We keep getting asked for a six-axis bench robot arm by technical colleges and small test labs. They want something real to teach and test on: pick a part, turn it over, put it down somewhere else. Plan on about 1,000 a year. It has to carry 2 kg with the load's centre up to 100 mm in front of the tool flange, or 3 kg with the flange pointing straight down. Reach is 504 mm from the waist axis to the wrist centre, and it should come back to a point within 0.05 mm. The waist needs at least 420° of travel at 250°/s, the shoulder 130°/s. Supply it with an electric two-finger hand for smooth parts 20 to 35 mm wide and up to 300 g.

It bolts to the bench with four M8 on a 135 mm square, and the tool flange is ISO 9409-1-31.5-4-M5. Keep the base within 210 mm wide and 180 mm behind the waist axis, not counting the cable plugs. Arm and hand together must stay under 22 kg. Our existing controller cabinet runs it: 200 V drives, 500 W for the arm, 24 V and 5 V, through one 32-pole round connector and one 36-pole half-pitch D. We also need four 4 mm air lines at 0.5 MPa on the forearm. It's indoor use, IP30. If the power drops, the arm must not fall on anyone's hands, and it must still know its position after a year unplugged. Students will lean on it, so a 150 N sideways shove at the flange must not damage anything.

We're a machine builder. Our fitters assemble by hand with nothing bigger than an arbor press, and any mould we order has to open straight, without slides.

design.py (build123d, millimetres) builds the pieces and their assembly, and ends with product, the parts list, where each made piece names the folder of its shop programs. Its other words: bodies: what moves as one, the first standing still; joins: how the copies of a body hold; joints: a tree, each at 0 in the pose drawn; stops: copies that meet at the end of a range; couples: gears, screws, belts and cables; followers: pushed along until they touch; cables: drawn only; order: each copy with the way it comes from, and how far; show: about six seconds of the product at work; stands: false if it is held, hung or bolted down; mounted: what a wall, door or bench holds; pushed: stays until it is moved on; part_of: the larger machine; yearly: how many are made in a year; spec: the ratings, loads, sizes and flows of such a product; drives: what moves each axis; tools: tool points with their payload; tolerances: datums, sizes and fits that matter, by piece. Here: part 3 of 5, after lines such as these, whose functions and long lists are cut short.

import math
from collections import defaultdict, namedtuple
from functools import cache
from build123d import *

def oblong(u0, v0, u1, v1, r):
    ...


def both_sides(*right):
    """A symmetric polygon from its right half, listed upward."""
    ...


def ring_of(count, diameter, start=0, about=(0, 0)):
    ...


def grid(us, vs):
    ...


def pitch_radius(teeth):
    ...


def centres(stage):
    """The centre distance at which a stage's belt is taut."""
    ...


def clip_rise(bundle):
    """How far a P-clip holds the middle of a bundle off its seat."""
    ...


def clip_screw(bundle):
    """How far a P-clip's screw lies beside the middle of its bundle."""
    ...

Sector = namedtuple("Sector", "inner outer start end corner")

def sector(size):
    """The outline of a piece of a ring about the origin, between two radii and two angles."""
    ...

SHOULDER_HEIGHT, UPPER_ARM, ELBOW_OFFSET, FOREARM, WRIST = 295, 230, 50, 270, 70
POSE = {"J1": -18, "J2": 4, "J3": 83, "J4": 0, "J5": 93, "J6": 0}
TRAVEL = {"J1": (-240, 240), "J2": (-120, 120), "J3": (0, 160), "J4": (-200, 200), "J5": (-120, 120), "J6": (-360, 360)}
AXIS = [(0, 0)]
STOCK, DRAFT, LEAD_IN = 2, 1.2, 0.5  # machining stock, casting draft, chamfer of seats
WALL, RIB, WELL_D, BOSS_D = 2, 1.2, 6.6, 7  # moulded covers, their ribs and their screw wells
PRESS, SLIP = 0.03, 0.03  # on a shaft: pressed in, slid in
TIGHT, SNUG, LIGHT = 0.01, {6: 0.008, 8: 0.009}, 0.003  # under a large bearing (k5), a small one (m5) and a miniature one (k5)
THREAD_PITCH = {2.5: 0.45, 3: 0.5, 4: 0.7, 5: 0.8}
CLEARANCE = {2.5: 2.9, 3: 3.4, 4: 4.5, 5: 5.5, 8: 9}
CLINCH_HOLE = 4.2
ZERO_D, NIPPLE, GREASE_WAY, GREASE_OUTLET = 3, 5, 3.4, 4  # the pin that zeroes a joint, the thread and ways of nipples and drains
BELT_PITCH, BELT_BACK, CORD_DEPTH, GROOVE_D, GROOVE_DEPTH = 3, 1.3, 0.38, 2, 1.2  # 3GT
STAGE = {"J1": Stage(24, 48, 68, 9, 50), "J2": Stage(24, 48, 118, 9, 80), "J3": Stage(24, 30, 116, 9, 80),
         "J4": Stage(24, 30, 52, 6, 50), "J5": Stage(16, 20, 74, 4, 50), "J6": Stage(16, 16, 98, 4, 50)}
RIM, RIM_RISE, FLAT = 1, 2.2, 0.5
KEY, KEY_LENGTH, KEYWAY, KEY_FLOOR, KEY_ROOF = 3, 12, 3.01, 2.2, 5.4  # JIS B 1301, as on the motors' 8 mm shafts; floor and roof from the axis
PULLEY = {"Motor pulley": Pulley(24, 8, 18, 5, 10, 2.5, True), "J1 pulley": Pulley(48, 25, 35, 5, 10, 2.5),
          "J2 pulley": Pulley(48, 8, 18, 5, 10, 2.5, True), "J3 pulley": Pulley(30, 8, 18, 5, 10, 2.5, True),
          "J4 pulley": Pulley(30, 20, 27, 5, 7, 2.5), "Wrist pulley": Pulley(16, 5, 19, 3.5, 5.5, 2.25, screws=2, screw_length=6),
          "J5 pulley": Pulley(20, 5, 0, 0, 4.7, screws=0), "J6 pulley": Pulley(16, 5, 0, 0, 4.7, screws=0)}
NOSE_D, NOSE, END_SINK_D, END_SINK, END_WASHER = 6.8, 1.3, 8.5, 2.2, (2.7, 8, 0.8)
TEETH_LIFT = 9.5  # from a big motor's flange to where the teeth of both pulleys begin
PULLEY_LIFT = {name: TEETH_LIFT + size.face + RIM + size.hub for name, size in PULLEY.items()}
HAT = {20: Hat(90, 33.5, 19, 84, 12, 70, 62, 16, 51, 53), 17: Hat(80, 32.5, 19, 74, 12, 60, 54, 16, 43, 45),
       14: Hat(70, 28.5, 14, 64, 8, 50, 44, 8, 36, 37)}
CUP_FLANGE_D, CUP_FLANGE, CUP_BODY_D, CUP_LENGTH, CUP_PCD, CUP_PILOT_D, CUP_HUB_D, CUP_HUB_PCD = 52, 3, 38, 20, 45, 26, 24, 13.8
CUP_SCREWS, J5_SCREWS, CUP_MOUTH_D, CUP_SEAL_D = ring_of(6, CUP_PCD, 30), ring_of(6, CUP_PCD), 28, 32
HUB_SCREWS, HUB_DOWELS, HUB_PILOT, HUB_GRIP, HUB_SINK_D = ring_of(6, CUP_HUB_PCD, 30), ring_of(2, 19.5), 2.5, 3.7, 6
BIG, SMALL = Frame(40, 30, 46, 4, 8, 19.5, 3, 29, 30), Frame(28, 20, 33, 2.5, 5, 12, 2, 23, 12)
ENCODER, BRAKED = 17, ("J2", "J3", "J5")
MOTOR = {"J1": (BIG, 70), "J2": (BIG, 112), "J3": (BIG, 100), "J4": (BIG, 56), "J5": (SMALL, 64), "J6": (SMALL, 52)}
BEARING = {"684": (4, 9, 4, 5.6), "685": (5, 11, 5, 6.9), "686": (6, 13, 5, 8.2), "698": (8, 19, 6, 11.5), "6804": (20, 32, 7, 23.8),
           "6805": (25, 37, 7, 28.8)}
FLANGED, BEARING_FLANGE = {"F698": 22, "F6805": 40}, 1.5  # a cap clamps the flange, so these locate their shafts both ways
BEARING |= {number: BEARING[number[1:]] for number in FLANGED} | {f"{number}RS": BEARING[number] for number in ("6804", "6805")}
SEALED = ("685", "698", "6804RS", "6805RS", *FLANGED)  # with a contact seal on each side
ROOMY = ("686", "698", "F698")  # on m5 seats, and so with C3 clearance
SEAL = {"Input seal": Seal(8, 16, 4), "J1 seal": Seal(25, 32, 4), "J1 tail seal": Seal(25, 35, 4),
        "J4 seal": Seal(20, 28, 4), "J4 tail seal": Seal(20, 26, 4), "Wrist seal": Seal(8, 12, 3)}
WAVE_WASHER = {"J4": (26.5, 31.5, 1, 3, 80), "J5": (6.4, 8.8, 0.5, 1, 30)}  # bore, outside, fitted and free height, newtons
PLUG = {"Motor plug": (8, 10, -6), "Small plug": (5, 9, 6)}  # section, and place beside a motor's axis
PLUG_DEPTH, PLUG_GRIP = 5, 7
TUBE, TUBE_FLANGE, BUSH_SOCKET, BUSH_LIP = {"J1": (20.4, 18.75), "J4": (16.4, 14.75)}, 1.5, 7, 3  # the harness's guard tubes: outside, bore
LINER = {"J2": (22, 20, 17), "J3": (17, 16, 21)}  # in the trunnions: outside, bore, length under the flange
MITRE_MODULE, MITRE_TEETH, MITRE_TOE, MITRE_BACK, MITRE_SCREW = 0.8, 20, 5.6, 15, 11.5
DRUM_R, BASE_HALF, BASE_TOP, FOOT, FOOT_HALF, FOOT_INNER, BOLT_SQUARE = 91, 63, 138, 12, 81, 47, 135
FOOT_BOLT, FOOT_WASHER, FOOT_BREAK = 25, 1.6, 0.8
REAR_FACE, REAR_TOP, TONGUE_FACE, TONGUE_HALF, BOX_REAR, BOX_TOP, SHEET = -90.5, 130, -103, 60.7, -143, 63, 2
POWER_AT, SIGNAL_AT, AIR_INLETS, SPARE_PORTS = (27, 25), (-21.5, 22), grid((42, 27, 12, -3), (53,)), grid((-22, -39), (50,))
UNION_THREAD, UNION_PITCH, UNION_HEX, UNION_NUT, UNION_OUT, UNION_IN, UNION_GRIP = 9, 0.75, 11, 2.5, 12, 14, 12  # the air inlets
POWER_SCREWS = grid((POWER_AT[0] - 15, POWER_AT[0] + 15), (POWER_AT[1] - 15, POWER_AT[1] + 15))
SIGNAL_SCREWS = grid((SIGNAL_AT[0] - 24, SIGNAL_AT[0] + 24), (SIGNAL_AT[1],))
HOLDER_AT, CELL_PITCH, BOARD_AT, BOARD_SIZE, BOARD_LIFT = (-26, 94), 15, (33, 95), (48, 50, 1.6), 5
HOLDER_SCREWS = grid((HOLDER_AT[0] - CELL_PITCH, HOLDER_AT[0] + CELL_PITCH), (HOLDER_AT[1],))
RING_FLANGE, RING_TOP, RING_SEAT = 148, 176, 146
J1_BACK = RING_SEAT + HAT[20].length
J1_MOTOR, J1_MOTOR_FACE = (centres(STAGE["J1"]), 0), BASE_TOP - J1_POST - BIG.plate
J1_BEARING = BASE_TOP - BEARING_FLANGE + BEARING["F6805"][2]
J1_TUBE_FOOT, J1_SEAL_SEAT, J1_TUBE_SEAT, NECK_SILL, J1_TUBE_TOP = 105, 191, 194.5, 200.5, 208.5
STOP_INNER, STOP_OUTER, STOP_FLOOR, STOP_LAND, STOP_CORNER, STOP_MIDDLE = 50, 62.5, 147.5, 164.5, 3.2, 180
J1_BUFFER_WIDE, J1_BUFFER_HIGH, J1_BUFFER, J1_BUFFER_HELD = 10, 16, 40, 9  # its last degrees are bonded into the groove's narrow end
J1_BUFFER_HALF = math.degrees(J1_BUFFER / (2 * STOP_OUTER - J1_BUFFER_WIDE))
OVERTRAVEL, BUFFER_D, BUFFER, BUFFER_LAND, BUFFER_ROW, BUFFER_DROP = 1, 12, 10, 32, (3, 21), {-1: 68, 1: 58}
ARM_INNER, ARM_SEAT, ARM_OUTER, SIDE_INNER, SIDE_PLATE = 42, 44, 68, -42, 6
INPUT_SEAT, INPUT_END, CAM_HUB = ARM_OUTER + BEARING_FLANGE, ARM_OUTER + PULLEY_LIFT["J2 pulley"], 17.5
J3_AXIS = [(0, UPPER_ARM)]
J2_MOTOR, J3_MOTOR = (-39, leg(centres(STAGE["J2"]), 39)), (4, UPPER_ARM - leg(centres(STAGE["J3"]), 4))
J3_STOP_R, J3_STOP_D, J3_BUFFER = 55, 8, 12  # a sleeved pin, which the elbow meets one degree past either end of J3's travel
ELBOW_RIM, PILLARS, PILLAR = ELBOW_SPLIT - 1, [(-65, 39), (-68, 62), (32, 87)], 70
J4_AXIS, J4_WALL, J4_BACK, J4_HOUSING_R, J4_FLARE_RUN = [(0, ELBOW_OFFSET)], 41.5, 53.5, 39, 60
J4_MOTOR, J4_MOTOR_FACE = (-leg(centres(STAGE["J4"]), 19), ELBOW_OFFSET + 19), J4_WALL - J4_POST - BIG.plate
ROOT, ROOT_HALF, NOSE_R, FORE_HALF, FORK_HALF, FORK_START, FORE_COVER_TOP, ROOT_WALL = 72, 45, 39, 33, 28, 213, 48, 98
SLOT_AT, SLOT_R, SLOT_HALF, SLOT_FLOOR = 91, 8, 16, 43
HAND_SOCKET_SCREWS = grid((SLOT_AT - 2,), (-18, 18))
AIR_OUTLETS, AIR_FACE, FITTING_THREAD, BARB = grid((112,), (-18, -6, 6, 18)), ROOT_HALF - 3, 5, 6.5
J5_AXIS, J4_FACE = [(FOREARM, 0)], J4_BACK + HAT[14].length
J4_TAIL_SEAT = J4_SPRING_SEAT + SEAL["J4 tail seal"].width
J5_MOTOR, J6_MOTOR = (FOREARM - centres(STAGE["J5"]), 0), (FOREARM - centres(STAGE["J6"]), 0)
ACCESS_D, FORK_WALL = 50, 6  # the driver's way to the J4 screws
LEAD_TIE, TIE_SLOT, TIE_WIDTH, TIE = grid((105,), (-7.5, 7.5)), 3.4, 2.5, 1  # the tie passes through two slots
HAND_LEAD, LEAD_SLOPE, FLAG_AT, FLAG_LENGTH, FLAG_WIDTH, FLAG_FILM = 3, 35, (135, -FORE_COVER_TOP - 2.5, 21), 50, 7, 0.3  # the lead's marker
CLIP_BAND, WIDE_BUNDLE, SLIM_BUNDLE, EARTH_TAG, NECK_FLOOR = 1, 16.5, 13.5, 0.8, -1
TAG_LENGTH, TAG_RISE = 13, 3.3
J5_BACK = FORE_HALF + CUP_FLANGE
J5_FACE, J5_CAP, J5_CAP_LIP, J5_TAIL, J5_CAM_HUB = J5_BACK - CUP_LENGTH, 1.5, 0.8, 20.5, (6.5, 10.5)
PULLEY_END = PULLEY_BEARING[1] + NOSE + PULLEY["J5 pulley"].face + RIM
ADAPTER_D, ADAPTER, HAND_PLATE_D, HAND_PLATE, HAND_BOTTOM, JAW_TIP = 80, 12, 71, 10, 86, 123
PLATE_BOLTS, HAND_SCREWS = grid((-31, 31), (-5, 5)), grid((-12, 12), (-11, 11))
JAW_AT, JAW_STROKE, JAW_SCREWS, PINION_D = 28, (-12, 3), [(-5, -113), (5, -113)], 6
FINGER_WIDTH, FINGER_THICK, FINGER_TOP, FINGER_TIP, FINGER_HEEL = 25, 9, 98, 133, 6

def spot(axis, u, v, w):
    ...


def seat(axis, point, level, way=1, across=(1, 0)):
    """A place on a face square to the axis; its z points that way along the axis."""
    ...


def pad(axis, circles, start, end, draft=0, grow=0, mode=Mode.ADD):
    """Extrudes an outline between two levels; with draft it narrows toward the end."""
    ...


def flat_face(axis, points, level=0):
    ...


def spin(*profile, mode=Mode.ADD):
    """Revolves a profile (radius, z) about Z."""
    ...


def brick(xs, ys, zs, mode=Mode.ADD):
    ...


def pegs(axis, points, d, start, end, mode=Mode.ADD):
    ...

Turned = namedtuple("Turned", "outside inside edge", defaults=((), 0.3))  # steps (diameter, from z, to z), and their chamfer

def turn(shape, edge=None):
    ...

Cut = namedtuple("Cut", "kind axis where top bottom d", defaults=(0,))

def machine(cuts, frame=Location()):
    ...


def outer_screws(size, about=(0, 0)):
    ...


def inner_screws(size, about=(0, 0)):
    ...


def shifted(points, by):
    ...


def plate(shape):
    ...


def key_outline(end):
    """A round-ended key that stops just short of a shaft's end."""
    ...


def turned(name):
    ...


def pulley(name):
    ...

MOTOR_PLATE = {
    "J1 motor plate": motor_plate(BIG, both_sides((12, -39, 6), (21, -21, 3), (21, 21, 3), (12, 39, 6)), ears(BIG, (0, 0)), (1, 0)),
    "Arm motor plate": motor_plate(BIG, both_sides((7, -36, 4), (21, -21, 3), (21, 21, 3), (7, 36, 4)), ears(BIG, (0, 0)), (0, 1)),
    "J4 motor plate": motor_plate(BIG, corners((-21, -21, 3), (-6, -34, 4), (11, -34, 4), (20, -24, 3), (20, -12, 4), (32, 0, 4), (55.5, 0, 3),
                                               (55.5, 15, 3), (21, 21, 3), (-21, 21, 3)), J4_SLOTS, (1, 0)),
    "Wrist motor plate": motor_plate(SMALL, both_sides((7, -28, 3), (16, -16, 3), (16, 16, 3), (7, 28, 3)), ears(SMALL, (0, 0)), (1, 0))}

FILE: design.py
def make_arm_seal_cap():
    return turned("Arm seal cap")


def make_j5_bearing_cap():
    return turned("J5 bearing cap")


def make_j2_input_shaft():
    return turned("J2 input shaft")


def make_j3_input_shaft():
    return turned("J3 input shaft")


def make_cam_spacer():
    return turned("Cam spacer")


def make_j2_trunnion():
    return turned("J2 trunnion")


def make_j3_trunnion():
    return turned("J3 trunnion")


def make_j5_input_shaft():
    return turned("J5 input shaft")


def make_j6_input_shaft():
    return turned("J6 input shaft")


def make_cross_shaft():
    return turned("Cross shaft")


def make_cross_shaft_spacer():
    return turned("Cross shaft spacer")


def make_cross_shaft_carrier():
    return turned("Cross shaft carrier")


def make_wrist_cap():
    return turned("Wrist cap")


def make_tool_flange():
    return turned("Tool flange")


def make_hand_adapter():
    return turned("Hand adapter")


def make_hand_plate():
    return turned("Hand plate")


def make_motor_pulley():
    return pulley("Motor pulley")


def make_j1_pulley():
    return pulley("J1 pulley")


def make_j2_pulley():
    return pulley("J2 pulley")


def make_j3_pulley():
    return pulley("J3 pulley")


def make_j4_pulley():
    return pulley("J4 pulley")


def make_j5_pulley():
    return pulley("J5 pulley")


def make_j6_pulley():
    return pulley("J6 pulley")


def make_wrist_pulley():
    return pulley("Wrist pulley")


def make_j1_motor_plate():
    return plate(MOTOR_PLATE["J1 motor plate"])


def make_arm_motor_plate():
    return plate(MOTOR_PLATE["Arm motor plate"])


def make_j4_motor_plate():
    return plate(MOTOR_PLATE["J4 motor plate"])


def make_wrist_motor_plate():
    return plate(MOTOR_PLATE["Wrist motor plate"])


FINGER_CUTS = [Cut("pocket", "Y", oblong(-25, -JAW_TIP, 25, 12 - FINGER_TOP, 6), FINGER_HEEL, 0),
               Cut("thread", "Y", JAW_SCREWS, 0, -FINGER_THICK, 3)]


def make_finger():
    with BuildPart() as finger:
        brick((-FINGER_WIDTH / 2, FINGER_WIDTH / 2), (-FINGER_THICK, FINGER_HEEL), (-FINGER_TIP, -FINGER_TOP))
        machine(FINGER_CUTS)
    return finger.part


# ---------------------------------------------------------------- bought pieces
HEADS = {"ISO4762": {2.5: (4.5, 2.5, 2), 3: (5.5, 3, 2.5), 4: (7, 4, 3), 5: (8.5, 5, 4), 8: (13, 8, 6)},
         "ISO7380": {2.5: (4.7, 1.4, 1.5), 3: (5.7, 1.65, 2), 4: (7.6, 2.2, 2.5)}}  # diameter, height, key


def hexagon(across, start, end, mode=Mode.ADD):
    extrude(flat_face("Z", ring_of(6, across / math.cos(math.pi / 6)), start), end - start, dir=(0, 0, 1), mode=mode)


def make_screw(d, length, standard="ISO4762"):
    head, high, key = HEADS[standard][d]
    r, button = head / 2, standard == "ISO7380"
    crown = [(r, 0.15 * high), (0.8 * r, 0.65 * high), (0.5 * r, high)] if button else [(r, 0.9 * high), (0.9 * r, high)]
    with BuildPart() as screw:
        spin((0, -length), (0.38 * d, -length), (d / 2, 0.12 * d - length), (d / 2, 0), (r, 0), *crown, (0, high))
        hexagon(key, 0.45 * high, high, Mode.SUBTRACT)
    return screw.part


def make_set_screw(length):
    with BuildPart() as screw:
        spin((0, -length), (1.15, -length), (1.5, 0.36 - length), (1.5, 0), (0, 0))
        hexagon(1.5, -0.4 * length, 0, Mode.SUBTRACT)
    return screw.part


def sleeve(bore, outside, width, edge=0):
    with BuildPart() as ring:
        turn(Turned([(outside, 0, width)], [(bore, 0, width)] if bore else ()), edge)
    return ring.part


def make_inner_ring(number):
    bore, _, width, split = BEARING[number]
    return sleeve(bore, split, width)


def make_outer_ring(number):
    _, outside, width, split = BEARING[number]
    with BuildPart() as ring:
        add(sleeve(split + 0.1, outside, width, 0.3))
        if number in FLANGED:
            turn(Turned([(FLANGED[number], width - BEARING_FLANGE, width)], [(outside - 1, width - BEARING_FLANGE, width)]), 0)
    return ring.part


def make_key():
    with BuildPart() as key:
        pad("X", key_outline(0), KEY_FLOOR, KEY_FLOOR + KEY)
    return key.part


def make_wave_washer(joint):
    return sleeve(*WAVE_WASHER[joint][:3])


def make_j1_buffer():
    """A straight block, as it lies bent along the groove's outer wall, with room to swell inward and upward."""
    with BuildPart() as buffer:
        pad("Z", sector(Sector(STOP_OUTER - J1_BUFFER_WIDE, STOP_OUTER, -J1_BUFFER_HALF, J1_BUFFER_HALF, STOP_CORNER)), 0, J1_BUFFER_HIGH)
    return buffer.part


def make_j2_buffer():
    with BuildPart() as buffer:
        turn(Turned([(4, -6, 0), (BUFFER_D, 0, BUFFER)]))
    return buffer.part


def make_grease_nipple():
    with BuildPart() as nipple:
        spin((0, -5), (NIPPLE / 2, -5), (NIPPLE / 2, 3), (2.2, 5.5), (3.2, 7), (3.2, 7.8), (1.8, 9.5), (0, 9.5))
        hexagon(7, 0, 3)
        pegs("Z", AXIS, 2, -5, 9.5, Mode.SUBTRACT)
    return nipple.part


def make_drain_plug():
    with BuildPart() as plug:
        turn(Turned([(NIPPLE, -5, 0), (8, 0, 2.5)]))
        hexagon(3, 0.5, 2.5, Mode.SUBTRACT)
    return plug.part


def make_lip_seal(name):
    """It stands on its heel; the lip and the open side look up, toward the grease."""
    r, rim, width = SEAL[name].shaft / 2, SEAL[name].d / 2, SEAL[name].width
    section = [(0.1, 0), (1, 0), (1, 1), (0.7, 1), (0.7, 0.3), (0.35, 0.3), (0.35, 0.9), (0, 0.9), (0, 0.65)]
    with BuildPart() as seal:
        spin(*[(r + u * (rim - r), v * width) for u, v in section])
    return seal.part


def race_radius(size):
    return HAT[size].spline_d / 2 + 1.5


def make_o_ring(bore, cord):
    with BuildPart() as ring:
        Torus((bore + cord) / 2, cord / 2)
    return ring.part


def make_flexspline(size):
    """The hat with the outer ring of the crossed roller bearing."""
    hat, race = HAT[size], race_radius(size) + 0.05
    cup, mid = hat.cup_d / 2, hat.ring / 2 + 1.5
    with BuildPart() as spline:
        spin((cup - 0.6, 1.5), (race - 2, 1.5), (race - 2, 0), (race - 0.35, 0), (race - 0.35, 1.2), (race + 1.75, 1.2), (race + 1.75, 0),
             (hat.d / 2 - 0.3, 0), (hat.d / 2, 0.3), (hat.d / 2, hat.ring), (race, hat.ring), (race, mid + 2.5), (race + 2.5, mid),
             (race, mid - 2.5),
             (race, 2.2), (cup, 2.2), (cup, hat.length - 2), (cup - 0.6, hat.length - 2))
        pegs("Z", outer_screws(size), 3.5, 0, hat.ring, Mode.SUBTRACT)
    return spline.part


SPLINE_THREAD, HUB_THREAD = 11, 8


def face_groove(bore, face, way):
    """For an O-ring of 1 mm cord, in a face that looks that way along z."""
    inner, outer, floor = bore / 2, bore / 2 + 1.35, face - 0.8 * way
    spin((inner, floor), (outer, floor), (outer, face), (inner, face), mode=Mode.SUBTRACT)


def make_circular_spline(size):
    """The rigid ring gear with the inner ring of the crossed roller bearing."""
    hat, race = HAT[size], race_radius(size)
    cup, mid = hat.cup_d / 2, hat.ring / 2 + 1.5
    with BuildPart() as spline:
        spin((cup + 2, 3.2), (race, 3.2), (race, mid - 2.5), (race + 2.5, mid), (race, mid + 2.5), (race, hat.ring + 1),
             (hat.spline_d / 2, hat.ring + 1),
             (hat.spline_d / 2, hat.length - 0.3), (hat.spline_d / 2 - 0.3, hat.length), (cup + 0.05, hat.length),
             (cup + 0.05, hat.length - 11), (cup + 2, hat.length - 13))
        pegs("Z", inner_screws(size), 3, hat.length - SPLINE_THREAD, hat.length, Mode.SUBTRACT)
        face_groove(hat.seal_d, hat.length, 1)
    return spline.part


def d_bore(d, start, end):
    pegs("Z", AXIS, d, start, end, Mode.SUBTRACT)
    brick((d / 2 - FLAT, d / 2 + 0.5), (-d / 3, d / 3), (start, end))


def make_wave_generator(size, bore, shaft=None):
    """The cam with its thin bearing; a hollow one has its stepped shaft, and the place of the flat on it."""
    hat = HAT[size]
    with BuildPart() as cam:
        pegs("Z", AXIS, hat.cup_d - 1.3, hat.length - 11, hat.length - 4)
        if shaft:
            steps, flat = shaft
            turn(Turned(steps), LEAD_IN)
            pegs("Z", AXIS, bore, steps[0][1], steps[-1][2], Mode.SUBTRACT)
            d = round(min(step[0] for step in steps))
            brick((d / 2 - FLAT, d), (-d, d), (flat - 2.5, flat + 2.5), Mode.SUBTRACT)
        else:
            pegs("Z", AXIS, 18, CAM_HUB, hat.length - 3)
            d_bore(bore, CAM_HUB, hat.length - 3)
    return cam.part


# seal tracks and pulley seat are smaller than the bearings' seats, so that the bearings pass over them
J1_JOURNAL = J1_BACK - J1_BEARING
J1_SHAFT = ([(25 - SLIP, J1_BACK - J1_SEAL_SEAT + 0.5, -7), (25 + TIGHT, -7, 0), (28, 0, J1_JOURNAL), (25 + TIGHT, J1_JOURNAL, J1_JOURNAL + 7),
             (25 - SLIP, J1_JOURNAL + 7, J1_BACK - J1_MOTOR_FACE - TEETH_LIFT)],
            J1_BACK - J1_MOTOR_FACE - PULLEY_LIFT["J1 pulley"] + PULLEY["J1 pulley"].screw_at)
J4_SHAFT = ([(20 - SLIP, J4_MOTOR_FACE + TEETH_LIFT - J4_BACK, -7), (25 + TIGHT, -7, 0), (28, 0, 3), (23, 3, HAT[14].length),
             (20 + TIGHT, HAT[14].length, HAT[14].length + 7), (20 - SLIP, HAT[14].length + 7, J4_TAIL_SEAT - 1 - J4_BACK)],
            J4_MOTOR_FACE + PULLEY_LIFT["J4 pulley"] - PULLEY["J4 pulley"].screw_at - J4_BACK)


def cup_housing(mouth, bolts):
    with BuildPart() as housing:
        spin((CUP_FLANGE_D / 2, 0), (CUP_FLANGE_D / 2, CUP_FLANGE), (CUP_BODY_D / 2, CUP_FLANGE), (CUP_BODY_D / 2, 17),
             (14.05, 17), (14.05, 16), (16.05, 14), (14.05, 12), (14.05, 2), *mouth)
        pegs("Z", bolts, 2.7, 0, CUP_FLANGE, Mode.SUBTRACT)
    return housing.part


INPUT_RACE = [(8, 0.2), (8.8, 1), (8, 1.8)]


def make_wrist_circular_spline():
    return cup_housing([(8, 2), *reversed(INPUT_RACE), (8, -1), (CUP_PILOT_D / 2, -1), (CUP_PILOT_D / 2, 0)], CUP_SCREWS)


def make_j5_circular_spline():
    with BuildPart() as housing:
        add(cup_housing([(CUP_MOUTH_D / 2, 2), (CUP_MOUTH_D / 2, 0)], J5_SCREWS))
        face_groove(CUP_SEAL_D, 0, -1)
    return housing.part


def make_wrist_flexspline():
    with BuildPart() as cup:
        spin((0, 11), (13.5, 11), (13.5, 2.5), (14, 2.5), (14, 12), (16, 14), (14, 16), (14, 17), (CUP_HUB_D / 2, 17),
             (CUP_HUB_D / 2, CUP_LENGTH - 0.4), (CUP_HUB_D / 2 - 0.4, CUP_LENGTH), (0, CUP_LENGTH))
        pegs("Z", HUB_SCREWS, 3, CUP_LENGTH - HUB_THREAD, CUP_LENGTH, Mode.SUBTRACT)
        pegs("Z", HUB_DOWELS, 2.5, CUP_LENGTH - 4, CUP_LENGTH, Mode.SUBTRACT)
    return cup.part


def make_j5_flexspline():
    """Its hub holds the input shaft's tail bearing."""
    with BuildPart() as cup:
        add(make_wrist_flexspline())
        machine([Cut("bore", "Z", AXIS, 11, J5_BACK - J5_TAIL + WAVE_WASHER["J5"][2], BEARING["684"][1])])
    return cup.part


def make_wrist_wave_generator():
    with BuildPart() as cam:
        turn(Turned([(15.9, 0, 3), (26.9, 3, 7), (12, 7, 8)]), 0)
        spin(*[(r - 0.05, z) for r, z in INPUT_RACE], (0, 1))
        d_bore(5, 0, 8)
    return cam.part


def make_j5_wave_generator():
    with BuildPart() as cam:
        turn(Turned([(26.9, 3, 7), (20, 7, J5_CAM_HUB[1])]), 0)
        pegs("Z", AXIS, 16, 3, J5_CAM_HUB[0], Mode.SUBTRACT)
        d_bore(6, *J5_CAM_HUB)
    return cam.part


def plug_place(piece, joint):
    """Both sockets are in a motor's end, where a finger reaches them."""
    return seat("Z", (PLUG[piece][2], 0), -MOTOR[joint][1], -1)


def motor_levels(joint):
    """The frame, and where stator, brake and encoder end behind the flange."""
    frame, length = MOTOR[joint]
    return frame, ENCODER + frame.brake * (joint in BRAKED) - length, ENCODER - length, -length


def motor_case(frame, start, end):
    half, corner = frame.side / 2, frame.side * 3 / 8
    side = [(half, -corner), (half, corner), (corner, half), (-corner, half)]
    extrude(flat_face("Z", side + [(-u, -v) for u, v in side], start), start - end, dir=(0, 0, -1))


def make_stator(joint):
    frame, end, _, _ = motor_levels(joint)
    half = frame.side / 2
    with BuildPart() as motor:
        motor_case(frame, 0, end)
        pad("Z", oblong(-half, -half, half, half, 2), -6, 0)
        pegs("Z", AXIS, frame.pilot, 0, frame.plate - 0.5)
        pegs("Z", AXIS, frame.shaft + 0.06, end, frame.plate, Mode.SUBTRACT)
        pegs("Z", AXIS, half + 0.6, end + 4.95, -7.95, Mode.SUBTRACT)
        pegs("Z", ring_of(2, frame.pcd, 45), frame.screw, -6, 0, Mode.SUBTRACT)
    return motor.part


def make_brake(joint):
    """The spring-applied brake's coil and plates, round the rotor's friction disc."""
    frame, start, end, _ = motor_levels(joint)
    with BuildPart() as brake:
        motor_case(frame, start, end)
        pegs("Z", AXIS, frame.shaft + 2, start, end, Mode.SUBTRACT)
        pegs("Z", AXIS, frame.pilot + 2, start - 2.9, start - 5.1, Mode.SUBTRACT)
    return brake.part


def make_encoder(joint):
    """The cap round the code disc, with the keyed sockets for power and encoder."""
    frame, _, start, end = motor_levels(joint)
    with BuildPart() as encoder:
        motor_case(frame, start, end)
        chamfer(encoder.faces().sort_by(Axis.Z)[0].edges(), 1.5)
        pegs("Z", AXIS, frame.side / 2 + 2, start, start - 8, Mode.SUBTRACT)
        for piece in PLUG:
            add(plug_place(piece, joint) * plug_nose(*PLUG[piece][:2]), mode=Mode.SUBTRACT)
    return encoder.part


def make_rotor(joint):
    """The shaft with its magnets, brake disc and code disc; a big one comes with its key, a small one has two flats."""
    frame, stator_end, brake_end, _ = motor_levels(joint)
    with BuildPart() as rotor:
        pegs("Z", AXIS, frame.shaft, frame.reach, brake_end - 4)
        pegs("Z", AXIS, frame.side / 2, -8, stator_end + 5)
        if joint in BRAKED:
            pegs("Z", AXIS, frame.pilot, stator_end - 3, stator_end - 5)
        pegs("Z", AXIS, frame.side / 2, brake_end - 3, brake_end - 4)
        if frame is BIG:
            pad("X", key_outline(frame.reach - 2.5), KEY_FLOOR, KEY_FLOOR + KEY)
        else:
            brick((frame.shaft / 2 - FLAT, 9), (-9, 9), (frame.plate, frame.reach), Mode.SUBTRACT)
            brick((-9, 9), (frame.shaft / 2 - FLAT, 9), (frame.plate, frame.reach), Mode.SUBTRACT)
    return rotor.part


def plug_nose(wide, high, grip=0):
    """The part of a plug that goes into its socket, keyed by one corner."""
    u, v = wide / 2, high / 2 + grip
    with BuildPart() as nose:
        extrude(flat_face("Z", [(-u, -v), (u, -v), (u, v - 2), (u - 2, v), (-u, v)]), PLUG_DEPTH, dir=(0, 0, -1))
    return nose.part


def make_plug(piece):
    wide, high, _ = PLUG[piece]
    with BuildPart() as plug:
        add(plug_nose(wide, high, PRESS))
        brick((-wide / 2, wide / 2), (-high / 2, high / 2), (0, PLUG_GRIP))
    return plug.part


def make_belt(joint):
    stage = STAGE[joint]
    wheels = [(0, 0, pitch_radius(stage.driver) - CORD_DEPTH), (centres(stage), 0, pitch_radius(stage.driven) - CORD_DEPTH)]
    with BuildPart() as belt:
        pad("Z", wheels, 0, stage.width, grow=BELT_BACK)
        pad("Z", wheels, 0, stage.width, mode=Mode.SUBTRACT)
    return belt.part


def make_mitre_gear():
    """Straight teeth that run to the apex of the pitch cone, at the origin."""
    heel = MITRE_MODULE * MITRE_TEETH / 2
    flank = [(40, 6.2), (42.7, 5.5), (45, 4.1), (47, 2.8), (49, 1.3)]  # cone angle and half thickness of a faceted flank
    tooth = [(cone, -half) for cone, half in flank] + flank[::-1]
    rays = [(math.tan(math.radians(cone)), math.radians(360 * k / MITRE_TEETH + half)) for k in range(MITRE_TEETH) for cone, half in tooth]
    with BuildPart() as gear:
        loft([flat_face("Z", [(z * t * math.cos(a), z * t * math.sin(a)) for t, a in rays], z) for z in (MITRE_TOE, heel)], ruled=True)
        pegs("Z", AXIS, 17.1, 0, MITRE_BACK, Mode.INTERSECT)
        pegs("Z", AXIS, 12, heel, MITRE_BACK)
        pegs("Z", AXIS, 5, 0, MITRE_BACK, Mode.SUBTRACT)
        pegs("X", [(0, MITRE_SCREW)], 3, 0, 7, Mode.SUBTRACT)
    return gear.part


def make_air_fitting():
    """A push-in socket outside; inside, two sharp barbs that stretch the tube's 2.5 mm bore to 3.6."""
    root, tip = -FITTING_THREAD, -FITTING_THREAD - BARB
    with BuildPart() as fitting:
        turn(Turned([(5, root, 0), (7.6, 0, 7)]), 0)
        hexagon(8, 0, 1)
        spin((0, tip), (1.2, tip), (1.8, tip + 2.5), (1.35, tip + 2.5), (1.8, tip + 4.5), (1.35, tip + 4.5), (1.35, root), (0, root))
        pegs("Z", AXIS, 4, 1, 7, Mode.SUBTRACT)
        pegs("Z", AXIS, 1.8, tip, 1, Mode.SUBTRACT)
    return fitting.part


def make_air_union():
    """A push-in socket with its collet and release ring at each end."""
    inner, outer = UNION_GRIP - UNION_IN, UNION_OUT - UNION_GRIP
    with BuildPart() as union:
        turn(Turned([(7.6, -UNION_IN, 1 - UNION_IN), (5.6, 1 - UNION_IN, 2.5 - UNION_IN), (UNION_THREAD, 2.5 - UNION_IN, 0),
                     (8.6, 0, UNION_OUT - 2.5), (5.6, UNION_OUT - 2.5, UNION_OUT - 1), (7.6, UNION_OUT - 1, UNION_OUT)]), 0)
        hexagon(UNION_HEX, 0, UNION_NUT)
        for d, start, end in ((4, -UNION_IN, inner), (2.5, inner, outer), (4, outer, UNION_OUT)):
            pegs("Z", AXIS, d, start, end, Mode.SUBTRACT)
    return union.part


def make_harness_clip(d):
    """A P-clip for a bundle along y; the origin lies under the bundle."""
    with BuildPart() as clip:
        pegs("Y", [(0, clip_rise(d))], d + 2 * CLIP_BAND, -5, 5)
        brick((0, clip_screw(d) + 4.5), (-5, 5), (0, 2 * CLIP_BAND))
        pegs("Y", [(0, clip_rise(d))], d, -5, 5, Mode.SUBTRACT)
        pegs("Z", [(clip_screw(d), 0)], CLEARANCE[4], 0, 2 * CLIP_BAND, Mode.SUBTRACT)
    return clip.part


def make_end_bush(joint):
    """It is pushed over a guard tube's end, and gives it a round mouth."""
    outside, bore = (d / 2 for d in TUBE[joint])
    with BuildPart() as bush:
        spin((bore - 0.2, 0), (outside - PRESS, 0), (outside - PRESS, -BUSH_SOCKET), (outside + 1.5, -BUSH_SOCKET),
             (outside + 1.5, BUSH_LIP), (bore - 0.2, BUSH_LIP))
        fillet(bush.edges().filter_by(GeomType.CIRCLE).group_by(Axis.Z)[-1].sort_by(SortBy.RADIUS)[0], 2)
    return bush.part


def make_liner(joint):
    outside, bore, length = LINER[joint]
    with BuildPart() as liner:
        turn(Turned([(outside, -length, 0), (outside + 6, 0, 1)], [(bore, -length, 1)]), 0)
        for end, radius in ((-1, 1.5), (0, 0.4)):
            fillet(liner.edges().filter_by(GeomType.CIRCLE).group_by(Axis.Z)[end].sort_by(SortBy.RADIUS)[0], radius)
    return liner.part


def cable_tie(loop, head):
    """A strap drawn tight round an outline, with its head."""
    with BuildPart() as tie:
        pad("Z", loop, -TIE_WIDTH / 2, TIE_WIDTH / 2, grow=TIE)
        with Locations((*head, 0)):
            Box(4, 4, TIE_WIDTH + 1)
        pad("Z", loop, -TIE_WIDTH, TIE_WIDTH, mode=Mode.SUBTRACT)
    return tie.part


def make_harness_tie():
    return cable_tie([(0, 0, 8.5), (7.5, 0, 1.05), (0, 0, TUBE["J4"][1] / 2), (-7.5, 0, 1.05)], (0, -11))


def make_lead_tie():
    half, inside = LEAD_TIE[1][1] - TIE / 2, FORE_COVER_TOP - WALL
    return cable_tie([(inside + 0.5, -half, 0.5), (FORE_COVER_TOP, -half, 0.5), (FORE_COVER_TOP + 1.5, 0, 1.5), (FORE_COVER_TOP, half, 0.5),
                      (inside + 0.5, half, 0.5)], (inside - 2.5, 0))


def make_lead_tag():
    """A strip folded round the lead, along z, and stuck to itself."""
    with BuildPart() as tag:
        Cylinder(HAND_LEAD / 2 + FLAG_FILM, FLAG_WIDTH)
        Box(FLAG_LENGTH, 2 * FLAG_FILM, FLAG_WIDTH, align=(Align.MIN, Align.CENTER, Align.CENTER))
        Hole(HAND_LEAD / 2)
    return tag.part


def make_lock_nut():
    with BuildPart() as nut:
        hexagon(7, 0, 3.2)
        spin((0, 3.2), (3.3, 3.2), (2.8, 5), (0, 5))
        pegs("Z", AXIS, 4, 0, 5, Mode.SUBTRACT)
    return nut.part


def make_fitting_nut():
    with BuildPart() as nut:
        hexagon(UNION_HEX, 0, UNION_NUT)
        pegs("Z", AXIS, UNION_THREAD, 0, UNION_NUT, Mode.SUBTRACT)
    return nut.part


def make_clinch_nut():
    with BuildPart() as nut:
        turn(Turned([(CLINCH_HOLE, -0.9, 0), (6.3, 0, 1.5)], [(3, -0.9, 1.5)]), 0)
    return nut.part


def make_insert():
    with BuildPart() as insert:
        turn(Turned([(5, -8, 0)], [(4, -8, 0)]), 0)
    return insert.part


def make_pillar():
    with BuildPart() as pillar:
        hexagon(7, 0, PILLAR)
        pegs("Z", AXIS, 4, -7, 0)
        pegs("Z", AXIS, 4, PILLAR - 10, PILLAR, Mode.SUBTRACT)
    return pillar.part


def make_earth_tag():
    with BuildPart() as tag:
        pegs("Z", AXIS, 8, 0, EARTH_TAG)
        neck = [(3, 0), (5, 0), (6.5, 1), (9, 1)]
        extrude(flat_face("Y", neck + [(x, z + EARTH_TAG) for x, z in reversed(neck)]), 1.5, both=True)
        pegs("X", [(0, TAG_RISE)], 4.4, 7, TAG_LENGTH)
        pegs("Z", AXIS, 4.3, 0, EARTH_TAG, Mode.SUBTRACT)
    return tag.part


def make_blanking_plug():
    with BuildPart() as plug:
        spin((0, -SHEET - 2), (4.5, -SHEET - 2), (5.5, -SHEET), (5, -SHEET), (5, 0), (7, 0), (6, 3), (0, 3))
    return plug.part


def make_access_plug():
    r = ACCESS_D / 2
    with BuildPart() as plug:
        spin((0, 0), (r - 2, 0), (r - 2, -FORK_WALL - 3), (r - 0.8, -FORK_WALL - 3), (r + 1.4, -FORK_WALL), (r, -FORK_WALL),
             (r, 0), (r + 2.5, 0), (r + 1.5, 1.5), (0, 1.5))
    return plug.part


def local(points, origin):
    return shifted(points, (-origin[0], -origin[1]))


def make_power_socket():
    with BuildPart() as socket:
        pad("Z", oblong(-19, -19, 19, 19, 4), 0, 3)
        pegs("Z", AXIS, 28, -12, 16)
        pegs("Z", AXIS, 23, 6, 16, Mode.SUBTRACT)
        pegs("Z", local(POWER_SCREWS, POWER_AT), CLEARANCE[3], 0, 3, Mode.SUBTRACT)
    return socket.part


POWER_PLUG, SIGNAL_PLUG = 96, 48


def make_power_plug():
    with BuildPart() as plug:
        spin((14, 7), (18, 7), (18, 26), (15, 27), (15, 31), (16.5, 32), (16.5, 58), (13, 62), (13, 72), (9, 78), (8.5, POWER_PLUG),
             (0, POWER_PLUG), (0, 16), (14, 16))
        pegs("Z", ring_of(12, 38), 4, 7, 22, Mode.SUBTRACT)
        brick((-17, 17), (-5, 5), (66, 75))  # the cable clamp's ears and screws
        pegs("Y", grid((-13.5, 13.5), (70.5,)), 6, -8, 8)
    return plug.part


def make_signal_socket():
    with BuildPart() as socket:
        pad("Z", oblong(-28, -7, 28, 7, 2), 0, 3)
        pad("Z", oblong(-18.5, -5.5, 18.5, 5.5, 1.5), -8, 0)
        pad("Z", both_sides((15, -4, 2), (17, 4, 2)), 3, 9)
        pegs("Z", local(SIGNAL_SCREWS, SIGNAL_AT), CLEARANCE[3], 0, 3, Mode.SUBTRACT)
    return socket.part


def make_signal_plug():
    with BuildPart() as plug:
        pad("Y", both_sides((20, 3, 1), (20, 14, 1), (23, 16, 1), (23, 28, 3), (7, 38, 2), (6, 44, 1)), -7.5, 7.5)
        pegs("Z", AXIS, 14, 43.5, SIGNAL_PLUG)  # strain relief
        pad("Z", both_sides((15, -4, 2), (17, 4, 2)), 3, 9, grow=-0.03, mode=Mode.SUBTRACT)
    return plug.part


HAND_SOCKET_REAR = seat("X", (0, 3.5), 6, 1, (0, 1))


def make_hand_socket():
    with BuildPart() as socket:
        brick((-6, 3), (-22, 22), (0, 2))
        brick((-6, 6), (-13, 13), (0, 12))
        add(Pos(0, 0, 12) * plug_nose(8, 14), mode=Mode.SUBTRACT)
        add(HAND_SOCKET_REAR * plug_nose(*PLUG["Small plug"][:2]), mode=Mode.SUBTRACT)
        pegs("Z", local(HAND_SOCKET_SCREWS, (SLOT_AT, 0)), CLEARANCE[3], 0, 2, Mode.SUBTRACT)
    return socket.part


def make_hand_plug():
    with BuildPart() as plug:
        add(plug_nose(8, 14, PRESS))
        brick((-5, 5), (-11, 11), (0, 4))
    return plug.part


CELL_D, CELL_LENGTH, CELL_LIFT = 14.3, 50.3, 9.15
CELLS = [(CELL_PITCH * (k - 1.5), CELL_LIFT) for k in range(4)]


def make_cell():
    with BuildPart() as cell:
        turn(Turned([(CELL_D, 0, 49.1), (5.1, 49.1, CELL_LENGTH)]), 0.4)
    return cell.part


def make_cell_holder():
    with BuildPart() as holder:
        brick((-31.5, 31.5), (-28, 28), (0, 13))
        brick((-30, 30), (-CELL_LENGTH / 2, CELL_LENGTH / 2), (2, 13), Mode.SUBTRACT)
        for end in (-18, 18):  # clips
            brick((-30, 30), (end - 3, end + 3), (0, CELL_LIFT))
        pegs("Y", CELLS, CELL_D, -22, 22, Mode.SUBTRACT)
        pegs("Z", local(HOLDER_SCREWS, HOLDER_AT), CLEARANCE[3], 0, 2, Mode.SUBTRACT)
    return holder.part


HAND_TOP, RAIL_BOTTOM = ADAPTER + HAND_PLATE, HAND_BOTTOM + 6


def make_hand_body():
    with BuildPart() as hand:
        pad("Z", oblong(-20, -58, 20, 18, 2), -HAND_TOP, 3 - HAND_BOTTOM)
        turn(Turned([(ADAPTER_D, -HAND_BOTTOM, 6 - HAND_BOTTOM), (ADAPTER_D + 4, 6 - HAND_BOTTOM, 18 - HAND_BOTTOM)]), 0.8)
        brick((-11, 11), (-52, 44), (-RAIL_BOTTOM, 4 - HAND_BOTTOM))
        for side in (-1, 1):  # T-slots of the jaws
            run = (side * (JAW_AT - 4 + JAW_STROKE[0]), side * (JAW_AT + 10 + JAW_STROKE[1]))
            brick((-8.05, 8.05), run, (2 - RAIL_BOTTOM, 6.1 - RAIL_BOTTOM), Mode.SUBTRACT)
            brick((-5.05, 5.05), run, (-RAIL_BOTTOM, 2 - RAIL_BOTTOM), Mode.SUBTRACT)
        brick((-7.5, 7.5), (-41, 41), (-HAND_BOTTOM, 4.5 - HAND_BOTTOM), Mode.SUBTRACT)
        pegs("Z", AXIS, 4.05, -HAND_BOTTOM, 16 - HAND_BOTTOM, Mode.SUBTRACT)
        pegs("Z", AXIS, 16.5, 14.95 - HAND_BOTTOM, 40.05 - HAND_BOTTOM, Mode.SUBTRACT)
        pegs("Z", HAND_SCREWS, 4, -HAND_TOP, -HAND_TOP - 9, Mode.SUBTRACT)
    return hand.part


def make_hand_pinion():
    with BuildPart() as rotor:
        turn(Turned([(PINION_D, 0.5, 4.2), (4, 4.2, 15), (16, 15, 40)]), 0)
    return rotor.part


def make_hand_jaw():
    with BuildPart() as jaw:
        brick((-8, 8), (-4, 10), (2.05 - RAIL_BOTTOM, 6.05 - RAIL_BOTTOM))
        brick((3.05, 7), (0, 9), (-HAND_BOTTOM, 1 - HAND_BOTTOM))
        brick((3.05, 7), (-JAW_AT - 10, 9), (1 - HAND_BOTTOM, 4 - HAND_BOTTOM))  # rack
        brick((-5, 5), (-4, 10), (-1 - RAIL_BOTTOM, 3 - RAIL_BOTTOM))
        brick((-10, 10), (-4, 10), (1 - FINGER_TOP, -0.2 - RAIL_BOTTOM))
        brick((-10, 10), (0, FINGER_HEEL), (-JAW_TIP, 2 - FINGER_TOP))
        pegs("Y", JAW_SCREWS, CLEARANCE[3], 0, FINGER_HEEL, Mode.SUBTRACT)
        pegs("Y", JAW_SCREWS, 6, 2.5, FINGER_HEEL, Mode.SUBTRACT)
    return jaw.part

# ---------------------------------------------------------------- the list of pieces
PIECES = {}
WHITE_PAINT, WHITE_PLASTIC = "#dfe5e2 paint", "#dfe5e2 plastic"


def made(names, material, finish):
    for name in names:
        PIECES[name] = {"folder": name.lower().replace(" ", "_"), "material": material, "finish": finish}


def bought(name, what, material=None, finish=None, grams=None, **more):
    PIECES[name] = {"bought": what, **{k: v for k, v in (("material", material), ("finish", finish), ("grams", grams)) if v}, **more}


def threads(axis, points, d, start, end, male=False, pitch=None):
    return [{"male": male, "d": d, "pitch": pitch or THREAD_PITCH[d], "from": list(spot(axis, *p, start)),
             "to": list(spot(axis, *p, end))} for p in points]


made(["Base", "Top ring", "Shoulder", "Upper arm", "Elbow", "Forearm", "Wrist housing"], "aluminium A356", WHITE_PAINT)
made(["Base cover", "Arm cover", "Belt cover", "Elbow cover", "Elbow hood", "Forearm cover"], "ABS V0", WHITE_PLASTIC)
made(["Battery hood"], "ABS V0", "#4a5260 plastic")
made(["Box side", "Shoulder plate", "Arm bracket"], "steel DC01", WHITE_PAINT)
made(["Connector panel"], "steel DC01", "#4a5260 paint")
made(["Bottom plate", "Arm motor plate", "Wrist motor plate"], "steel DC01", "zinc steel")
made(["Stop slider"], "mild steel S235", "zinc steel")
made(["Side plate", "Cross shaft carrier", "J1 motor plate", "J4 motor plate", "J1 post", "J4 post", "J1 seal cap", "Arm seal cap"],
     "aluminium 6061-T6", "aluminium")
made(PULLEY, "aluminium 6061-T6", "anodised aluminium")
made(["Wrist cap"], "aluminium 6061-T6", WHITE_PAINT)
made(["Hand adapter", "Hand plate"], "aluminium 6061-T6", "black anodised")
made(["J1 hollow shaft", "J4 hollow shaft", "J2 input shaft", "J3 input shaft", "J6 input shaft"], "steel C45", "blackened steel")
made(["J5 input shaft", "Cross shaft"], "case-hardening steel 16MnCr5", "blackened steel")
made(["J2 trunnion", "J3 trunnion", "Post", "Cam spacer", "Cross shaft spacer", "J5 bearing cap"], "free-cutting steel 11SMnPb30", "blackened steel")
made(["Tool flange"], "stainless steel 303", "stainless steel")
made(["Finger"], "acetal (POM)", "white plastic")
made(["Battery board"], "FR4", "green plastic")

# watts, grams of stator and rotor; rated and peak N m and degrees a second at the joint
DRIVE = {"J1": (100, 390, 110, 24, 56, 300), "J2": (150, 490, 160, 47, 74, 150), "J3": (100, 390, 130, 24, 43, 300),
         "J4": (50, 260, 70, 6.9, 18, 450), "J5": (30, 120, 35, 4.4, 8.3, 450), "J6": (30, 120, 28, 3.3, 8.3, 720)}
REDUCER = {"J1": (20, 320, 370, 190), "J2": (20, 320, 370, 120), "J3": (17, 250, 250, 70), "J4": (14, 170, 170, 100)}  # size, grams of its parts
for joint, (watts, stator, rotor, *_) in DRIVE.items():
    frame = MOTOR[joint][0]
    unit = f"AC servo motor {watts} W 200 V, {frame.side} mm frame, short {'keyed ' * (frame is BIG)}shaft, absolute encoder"
    unit += ", 24 V brake" * (joint in BRAKED)
    bought(f"{joint} motor", unit, "steel", "black paint", stator, threads=threads("Z", ring_of(2, frame.pcd, 45), frame.screw, 0, -6))
    bought(f"{joint} rotor", unit, "steel", "steel", rotor)
    bought(f"{joint} encoder", unit, "PA6-GF30", "#3c3f44 plastic", 40 if frame is BIG else 18)
    if joint in BRAKED:
        bought(f"{joint} brake", unit, "steel", "zinc steel", 210 if frame is BIG else 52)
    bought(f"{joint} belt", f"toothed belt {STAGE[joint].belt * BELT_PITCH}-3GT-{STAGE[joint].width}", "rubber CR", "black rubber")
for joint, (size, *grams) in REDUCER.items():
    unit = f"strain wave reducer, hat type size {size}, {STAGE[joint].gear}:1, sealed crossed roller output bearing"
    unit += ", hollow shaft made to drawing" * (joint in TUBE)
    bought(f"{joint} flexspline", unit, "steel", "steel", grams[0])
    bought(f"{joint} circular spline", unit, "steel", "steel", grams[1],
           threads=threads("Z", inner_screws(size), 3, HAT[size].length, HAT[size].length - SPLINE_THREAD))
    bought(f"{joint} wave generator", unit, "steel", "steel", grams[2])
WRIST_UNIT = "strain wave reducer, cup type size 11, 50:1, sealed, with input bearing and crossed roller output bearing"
J5_UNIT = "strain wave reducer, cup type size 11, 50:1, open on the input side, with sealed crossed roller output bearing"
# the hand is another maker's unit, sold complete with its jaws; its bare fingers hold work of up to 0.4 kg by friction
HAND_UNIT = "electric parallel gripper, 24 V motor with rack and pinion gearbox, 30 mm stroke, 40 N"
for kind, unit, housing in (("J5", J5_UNIT, 84), ("Wrist", WRIST_UNIT, 90)):
    bought(f"{kind} circular spline", unit, "steel", "steel", housing)
    bought(f"{kind} flexspline", unit, "steel", "steel", 42, threads=threads("Z", HUB_SCREWS, 3, CUP_LENGTH, CUP_LENGTH - HUB_THREAD))
    bought(f"{kind} wave generator", unit, "steel", "steel", 20)
bought("Hand body", HAND_UNIT, "aluminium", "black paint", 400, threads=threads("Z", HAND_SCREWS, 4, -HAND_TOP, -HAND_TOP - 9))
bought("Hand pinion", HAND_UNIT, "steel", "steel", 35)
bought("Far jaw", HAND_UNIT, "steel", "blackened steel", 30)
bought("Near jaw", HAND_UNIT, "steel", "blackened steel", 30)
bought("Mitre gear", f"mitre bevel gear, module {MITRE_MODULE}, {MITRE_TEETH} teeth, hardened", "steel", "steel", 7,
       threads=threads("X", [(0, MITRE_SCREW)], 3, 6, 2))
for number, (bore, outside, width, _) in BEARING.items():
    for ring in ("inner", "outer"):
        if number in SEALED + ROOMY:
            code = number.removesuffix("RS") + "-2RS" * (number in SEALED) + " C3" * (number in ROOMY)
            bought(f"Bearing {number} {ring}", f"{'flanged ' * (number in FLANGED)}ball bearing {code}, {bore} x {outside} x {width}", "steel", "steel")
        else:
            bought(f"Bearing {number} {ring}", f"BEARING {number}")
for joint, (bore, outside, fitted, free, newtons) in WAVE_WASHER.items():
    bought(f"{joint} wave washer", f"bearing preload wave washer {bore} x {outside}, {free} mm free, {newtons} N at {fitted} mm",
           "spring steel", "blackened steel")
for size in HAT:
    bought(f"Size {size} O-ring", f"ORING {2 * race_radius(size):g}x1.5")
    bought(f"Size {size} face O-ring", f"ORING {HAT[size].seal_d}x1")
bought("J5 O-ring", f"ORING {CUP_SEAL_D}x1")
for name, size in SEAL.items():
    bought(name, f"radial lip seal {size.shaft}x{size.d}x{size.width}", "rubber NBR", "black rubber", 1 + (size.d > 20))
bought("End washer", "wide washer ISO 7093 for M2.5, {} x {} x {}".format(*END_WASHER), "steel", "zinc steel")
bought("Key", f"round-ended parallel key JIS B 1301, {KEY} x {KEY} x {KEY_LENGTH}", "steel", "steel")
bought("J1 buffer", f"buffer block {J1_BUFFER_WIDE} x {J1_BUFFER_HIGH} x {J1_BUFFER}, polyurethane 95 Shore A", "rubber PU", "light grey rubber", 7)
bought("J2 buffer", f"stud buffer {BUFFER_D} x {BUFFER}, M4 x 6, polyurethane 95 Shore A", "rubber PU", "light grey rubber", 3,
       threads=threads("Z", AXIS, 4, 0, -6, True))
bought("J3 buffer", f"buffer bush {BUFFER_D} x {J3_BUFFER} for an {J3_STOP_D} mm pin, polyurethane 95 Shore A", "rubber PU", "light grey rubber", 1)
# J1 to J4 and the mitre gears are greased by nipples, with their drain plugs out; the wrist's reducers are sealed and filled for life
bought("Drain plug", f"hexagon socket screw plug M{NIPPLE} with sealing ring", "steel", "zinc steel", 2, threads=threads("Z", AXIS, NIPPLE, 0, -5, True))
bought("Grease nipple", f"grease nipple M{NIPPLE}, straight", "steel", "zinc steel", 2, threads=threads("Z", AXIS, NIPPLE, 0, -5, True))
bought("Dowel", "ISO2338 5x12")
bought("Lock nut", "ISO10511 M4")
bought("Fitting nut", f"bulkhead nut M{UNION_THREAD}x{UNION_PITCH}", "brass", "chrome", 1,
       threads=threads("Z", AXIS, UNION_THREAD, 0, UNION_NUT, pitch=UNION_PITCH))
bought("Clinch nut", "CLINCH M3")
bought("Insert", "INSERT M4x8")
bought("Pillar", f"hexagon spacer M4 x {PILLAR}, male and female", "aluminium", "aluminium", 8,
       threads=threads("Z", AXIS, 4, 0, -7, True) + threads("Z", AXIS, 4, PILLAR, PILLAR - 10))
bought("Earth tag", "serrated ring terminal M4 for two 0.75 mm2 earth wires", "copper", "tin", 1)
for size, bundle in (("Wide", WIDE_BUNDLE), ("Slim", SLIM_BUNDLE)):
    bought(f"{size} harness clip", f"nylon P-clip for a {bundle} mm bundle, M4", "PA6", "white plastic")
for joint, (outside, _) in TUBE.items():
    bought(f"{joint} end bush", f"nylon end bush for {outside:.0f} mm conduit", "PA6", "black plastic")
for joint, (outside, bore, length) in LINER.items():
    bought(f"{joint} liner", f"flanged nylon bush {bore} x {outside} x {length + 1}", "PA6", "black plastic")
bought("Harness sleeve", f"split rubber sleeve for a {SLIM_BUNDLE} mm bundle", "rubber EPDM", "black rubber", 1)
for tie in ("Harness tie", "Lead tie"):
    bought(tie, f"cable tie {TIE_WIDTH} x 100", "PA6", "white plastic", 0.3)
bought("Lead tag", f"flag label for cables, {FLAG_WIDTH} x {FLAG_LENGTH}", "PP", "white plastic", 0.2, flexible=True)
bought("Foot washer", "ISO7089 M8")
bought("Foot bolt", f"ISO4762 M8x{FOOT_BOLT}", finish="zinc steel", hosted=True)
bought("Air fitting", "push-in fitting M5 with a barbed tail, for 4 x 2.5 polyurethane air tube, 1 MPa", "brass", "chrome", 3,
       threads=threads("Z", AXIS, 5, 0, -FITTING_THREAD, True))
bought("Air union", f"bulkhead union M{UNION_THREAD}x{UNION_PITCH}, push-in at both ends, for 4 mm air tube, 1 MPa", "brass", "chrome", 7,
       threads=threads("Z", AXIS, UNION_THREAD, 0, 2.5 - UNION_IN, True, UNION_PITCH))
bought("Blanking plug", "blind grommet for a 10 mm hole", "rubber EPDM", "black rubber", 1)
bought("Access plug", f"blind grommet for a {ACCESS_D} mm hole", "rubber EPDM", "light grey rubber", 8)
bought("Power socket", "round flange socket, 32 poles, 250 V 5 A, keyed", "aluminium", "black paint", 40,
       threads=threads("Z", AXIS, 28, 16, 4, True, 1.5))
bought("Power plug", "round cable plug, 32 poles, 250 V 5 A, with cable clamp", "aluminium", "#22282a paint", 90,
       threads=threads("Z", AXIS, 28, 7, 16, pitch=1.5))
bought("Signal socket", "half-pitch D socket, 36 poles", "steel", "steel", 12)
bought("Signal plug", "half-pitch D plug, 36 poles, with hood", "ABS", "#d8d2c8 plastic", 25)
bought("Motor plug", "keyed plug for motor and brake, 6 poles, 250 V 3 A", "PA6", "white plastic", 2)
bought("Small plug", "keyed plug, 8 poles, 30 V 2 A", "PA6", "white plastic", 1)
bought("Hand socket", "keyed panel socket, 8 poles, 24 V 2 A", "PA6", "black plastic", 5)
bought("Hand plug", "keyed plug, 8 poles, 24 V 2 A", "PA6", "black plastic", 2)
bought("Board spacer", f"nylon spacer 3.2x6x{BOARD_LIFT}", "PA6", "white plastic")
bought("Cell holder", "clip holder for four AA size cells, each with its own pair of leads and plug", "PP", "black plastic", 15)
bought("Backup cell", "primary lithium thionyl chloride cell ER6, AA size, 3.6 V 2 Ah", "steel", "#6a4fa0 plastic", 17)


# ---------------------------------------------------------------- links and placing
LINK = {"base": Pos(0, 0, FOOT_BOLT - FOOT - FOOT_WASHER)}  # the hold-down bolts reach this far into the bench
LINK["shoulder"] = LINK["base"] * Rot(0, 0, POSE["J1"])
LINK["upper arm"] = LINK["shoulder"] * Pos(0, 0, SHOULDER_HEIGHT) * Rot(0, POSE["J2"], 0)
LINK["elbow"] = LINK["upper arm"] * Pos(0, 0, UPPER_ARM) * Rot(0, POSE["J3"] - 90, 0)
LINK["forearm"] = LINK["elbow"] * Pos(0, 0, ELBOW_OFFSET) * Rot(POSE["J4"], 0, 0)
LINK["wrist"] = LINK["forearm"] * Pos(FOREARM, 0, 0) * Rot(0, POSE["J5"] - 90, 0)
LINK["hand"] = LINK["wrist"] * Pos(0, 0, -WRIST) * Rot(0, 0, -POSE["J6"])
PLACES, BODIES, JOINS, JOINTS, COUPLES = defaultdict(list), defaultdict(list, base=[]), [], [], []


def point(link, *xyz):
    return [round(c, 4) for c in (LINK[link] * Pos(*xyz)).position]


def heading(where, direction=(0, 0, 1)):
    return [round(c, 7) for c in (where * Pos(*direction)).position - where.position]


def on(link, axis, centre, level, way=1, across=(1, 0)):
    return LINK[link] * seat(axis, centre[0], level, way, across)


def place(piece, body, where=None, held_by=None, join="press"):
    PLACES[piece].append(LINK[body] if where is None else where)
    copy = f"{piece}-{len(PLACES[piece])}"
    BODIES[body].append(copy)
    if held_by:
        JOINS.append([copy, held_by, join])
    return copy


def put(copies, link=None, axis=None, way=1, travel=120):
    step = {"put": [copies] if isinstance(copies, str) else copies}
    return step | {"from": heading(LINK[link], spot(axis, 0, 0, way)), "travel": travel} if link else step


def by_way(step, link, *moves):
    """The same step by several straight moves, listed from its place outward."""
    return {"put": step["put"], "path": [heading(LINK[link], move) for move in moves]}


def group(name, steps, link, axis, way, travel=200):
    return [{"group": name, "steps": steps}, put("@" + name, link, axis, way, travel)]


def screws(d, length, link, axis, points, level, way, button=False, body=None):
    """Socket screws; like the set screws, they are set with medium threadlocker wherever they touch no plastic or earth tag."""
    piece = f"{'Button screw' if button else 'Screw'} M{d}x{length}"
    bought(piece, f"{'ISO7380' if button else 'ISO4762'} M{d}x{length}", finish="zinc steel")
    return put([place(piece, body or link, on(link, axis, [p], level, way)) for p in points], link, axis, way, 250)


def set_screw(length, body, hub, tip, at):
    """On the flat or key on a shaft's +x side, tip away from its axis."""
    bought(f"Set screw M3x{length}", f"ISO4026 M3x{length}")
    copy = place(f"Set screw M3x{length}", body, hub * seat("X", (0, at), tip + length))
    return {"put": [copy], "from": heading(hub, (1, 0, 0)), "travel": 100}


def dowels(d, length, link, axis, points, level, way, held_by, hardened=False):
    """Pins that are pressed in as far as level."""
    if hardened:
        bought(f"Dowel {d}x{length}", f"hardened dowel pin ISO 8734 A, {d} m6 x {length}", "steel", "steel")
    else:
        bought(f"Dowel {d}x{length}", f"ISO2338 {d}x{length}")
    return put([place(f"Dowel {d}x{length}", link, on(link, axis, [p], level, way), held_by) for p in points], link, axis, way)


def grease_nipple(link, axis, centre, level):
    return put(place("Grease nipple", link, on(link, axis, centre, level)), link, axis)


def drain_plug(link, axis, centre, level):
    way = math.copysign(1, level)
    return put(place("Drain plug", link, on(link, axis, centre, level, way)), link, axis, way)


def lip_seal(piece, link, axis, centre, level, way, housing):
    """It is pressed in until its heel meets the shoulder at level; its lip looks that way, toward the grease."""
    return put(place(piece, link, on(link, axis, centre, level, way), housing), link, axis, way)


def bearing(number, link, axis, centre, level, way, housing, shaft):
    """A ball bearing that goes onto its shaft by its inner ring, as far as level; housing and shaft are each (body, copy)."""
    where = on(link, axis, centre, level, way)
    # only the inner ring is pressed; the outer one is a push fit in its H7 seat
    return put([place(f"Bearing {number} outer", housing[0], where, housing[1]),
                place(f"Bearing {number} inner", shaft[0], where, shaft[1])], link, axis, way)


def hinge(name, parent, body, where, **more):
    JOINTS.append({"name": name, "type": "hinge", "on": parent, "moves": body, "at": list(where.position), "axis": heading(where), **more})


for joint, parent, body, axis, way in (("J1", "base", "shoulder", "Z", 1), ("J2", "shoulder", "upper arm", "Y", 1),
                                       ("J3", "upper arm", "elbow", "Y", 1),
                                       ("J4", "elbow", "forearm", "X", 1), ("J5", "forearm", "wrist", "Y", 1),
                                       ("J6", "wrist", "hand", "Z", -1)):
    hinge(joint, parent, body, on(body, axis, AXIS, RING_TOP * (joint == "J1"), way), range=[end - POSE[joint] for end in TRAVEL[joint]])


def reducer(joint, kind, link, axis, centre, level, way, flex, rigid, carrier, ratio, across=(1, 0)):
    """The three parts of a strain wave gear, each spline clocked with its own link; the input turns on the carrier link."""
    where = on(link, axis, centre, level, way, across)
    parts = [place(f"{kind} wave generator", f"{joint} input", where)]
    for part, body in (("flexspline", flex), ("circular spline", rigid)):
        clocked = on(body, axis, AXIS, 0, way)
        parts.append(place(f"{kind} {part}", body, Pos(where.position - clocked.position) * clocked))
    hinge(f"{joint} input", carrier, f"{joint} input", on(link, axis, centre, level, -1 if joint == "J6" else 1))
    COUPLES.append({"follows": f"{joint} input", "drive": joint, "ratio": ratio, "between": [parts[0], parts[2 if flex == carrier else 1]],
                    "unit": True})
    return parts


def o_ring(piece, link, axis, centre, level, way):
    """It is stuck with grease into the groove of a reducer's face, which looks that way; the mating piece squeezes it by a fifth."""
    cord = float(PIECES[piece]["bought"].rpartition("x")[2])
    return put(place(piece, link, on(link, axis, centre, level - 0.4 * cord * way)), link, axis, way)


# The belt stages: link, axis, motor and driven centres, level of the motor's flange, the way its shaft points, driven pulley and its body.
Layout = namedtuple("Layout", "link axis motor driven level way wheel shaft")
LAYOUT = {"J1": Layout("base", "Z", J1_MOTOR, AXIS[0], J1_MOTOR_FACE, 1, "J1 pulley", "J1 input"),
          "J2": Layout("upper arm", "Y", J2_MOTOR, AXIS[0], ARM_OUTER, 1, "J2 pulley", "J2 input"),
          "J3": Layout("upper arm", "Y", J3_MOTOR, J3_AXIS[0], ARM_OUTER, 1, "J3 pulley", "J3 input"),
          "J4": Layout("elbow", "X", J4_MOTOR, J4_AXIS[0], J4_MOTOR_FACE, 1, "J4 pulley", "J4 input"),
          "J5": Layout("forearm", "Y", J5_MOTOR, J5_AXIS[0], FORE_HALF, 1, "J5 pulley", "J5 input"),
          "J6": Layout("forearm", "Y", J6_MOTOR, J5_AXIS[0], -FORE_HALF, -1, "J6 pulley", "cross shaft")}
DRIVEN, HALF_TURN = {}, (-1, 0)


def fit_pulley(name, body, where, link, axis, way):
    size = PULLEY[name]
    tip = KEY_FLOOR + KEY if size.keyed else size.bore / 2 - FLAT
    return [put(place(name, body, where), link, axis, way),
            *[set_screw(size.screw_length, body, where * Rot(0, 0, 90 * k), tip, size.screw_at) for k in range(size.screws)]]


def driven_pulley(joint, across=(1, 0), side=None):
    at = LAYOUT[joint]
    level = at.level + at.way * PULLEY_LIFT[at.wheel] if PULLEY[at.wheel].hub else at.way * PULLEY_END
    steps = fit_pulley(at.wheel, at.shaft, on(at.link, at.axis, [at.driven], level, -at.way, across), at.link, at.axis, side or at.way)
    if not PULLEY[at.wheel].hub:
        floor = level - at.way * END_SINK
        steps += [put(place("End washer", at.shaft, on(at.link, at.axis, [at.driven], floor, at.way)), at.link, at.axis, at.way),
                  screws(2.5, 6, at.link, at.axis, [at.driven], floor + at.way * END_WASHER[2], at.way, True, at.shaft)]
    DRIVEN[joint] = steps[0]["put"][0]
    return steps


def motor_unit(joint, plate_name):
    """A motor with its plate and pulley, built on the bench."""
    at, frame, rotor = LAYOUT[joint], MOTOR[joint][0], f"{joint} rotor"
    where = on(at.link, at.axis, [at.motor], at.level, at.way)
    hinge(rotor, at.link, rotor, where)
    lift = frame.plate + 0.5 * (frame is BIG)
    bolts = ring_of(2, frame.pcd, -45 if (at.axis, at.way) == ("Y", 1) else 45, at.motor)
    case = [f"{joint} {part}" for part in ("motor", "brake", "encoder") if f"{joint} {part}" in PIECES]
    steps = [put([*[place(part, at.link, where) for part in case], place(rotor, rotor, where)]),
             put(place(plate_name, at.link, where), at.link, at.axis, at.way),
             screws(frame.screw, 8 if frame is BIG else 6, at.link, at.axis, bolts, at.level + at.way * frame.plate, at.way),
             *fit_pulley("Motor pulley" if frame is BIG else "Wrist pulley", rotor,
                         on(at.link, at.axis, [at.motor], at.level + at.way * lift, at.way), at.link, at.axis, at.way)]
    COUPLES.append({"follows": rotor, "drive": at.shaft, "between": [steps[3]["put"][0], DRIVEN[joint]], "belt": f"{joint} belt-1"})
    return steps
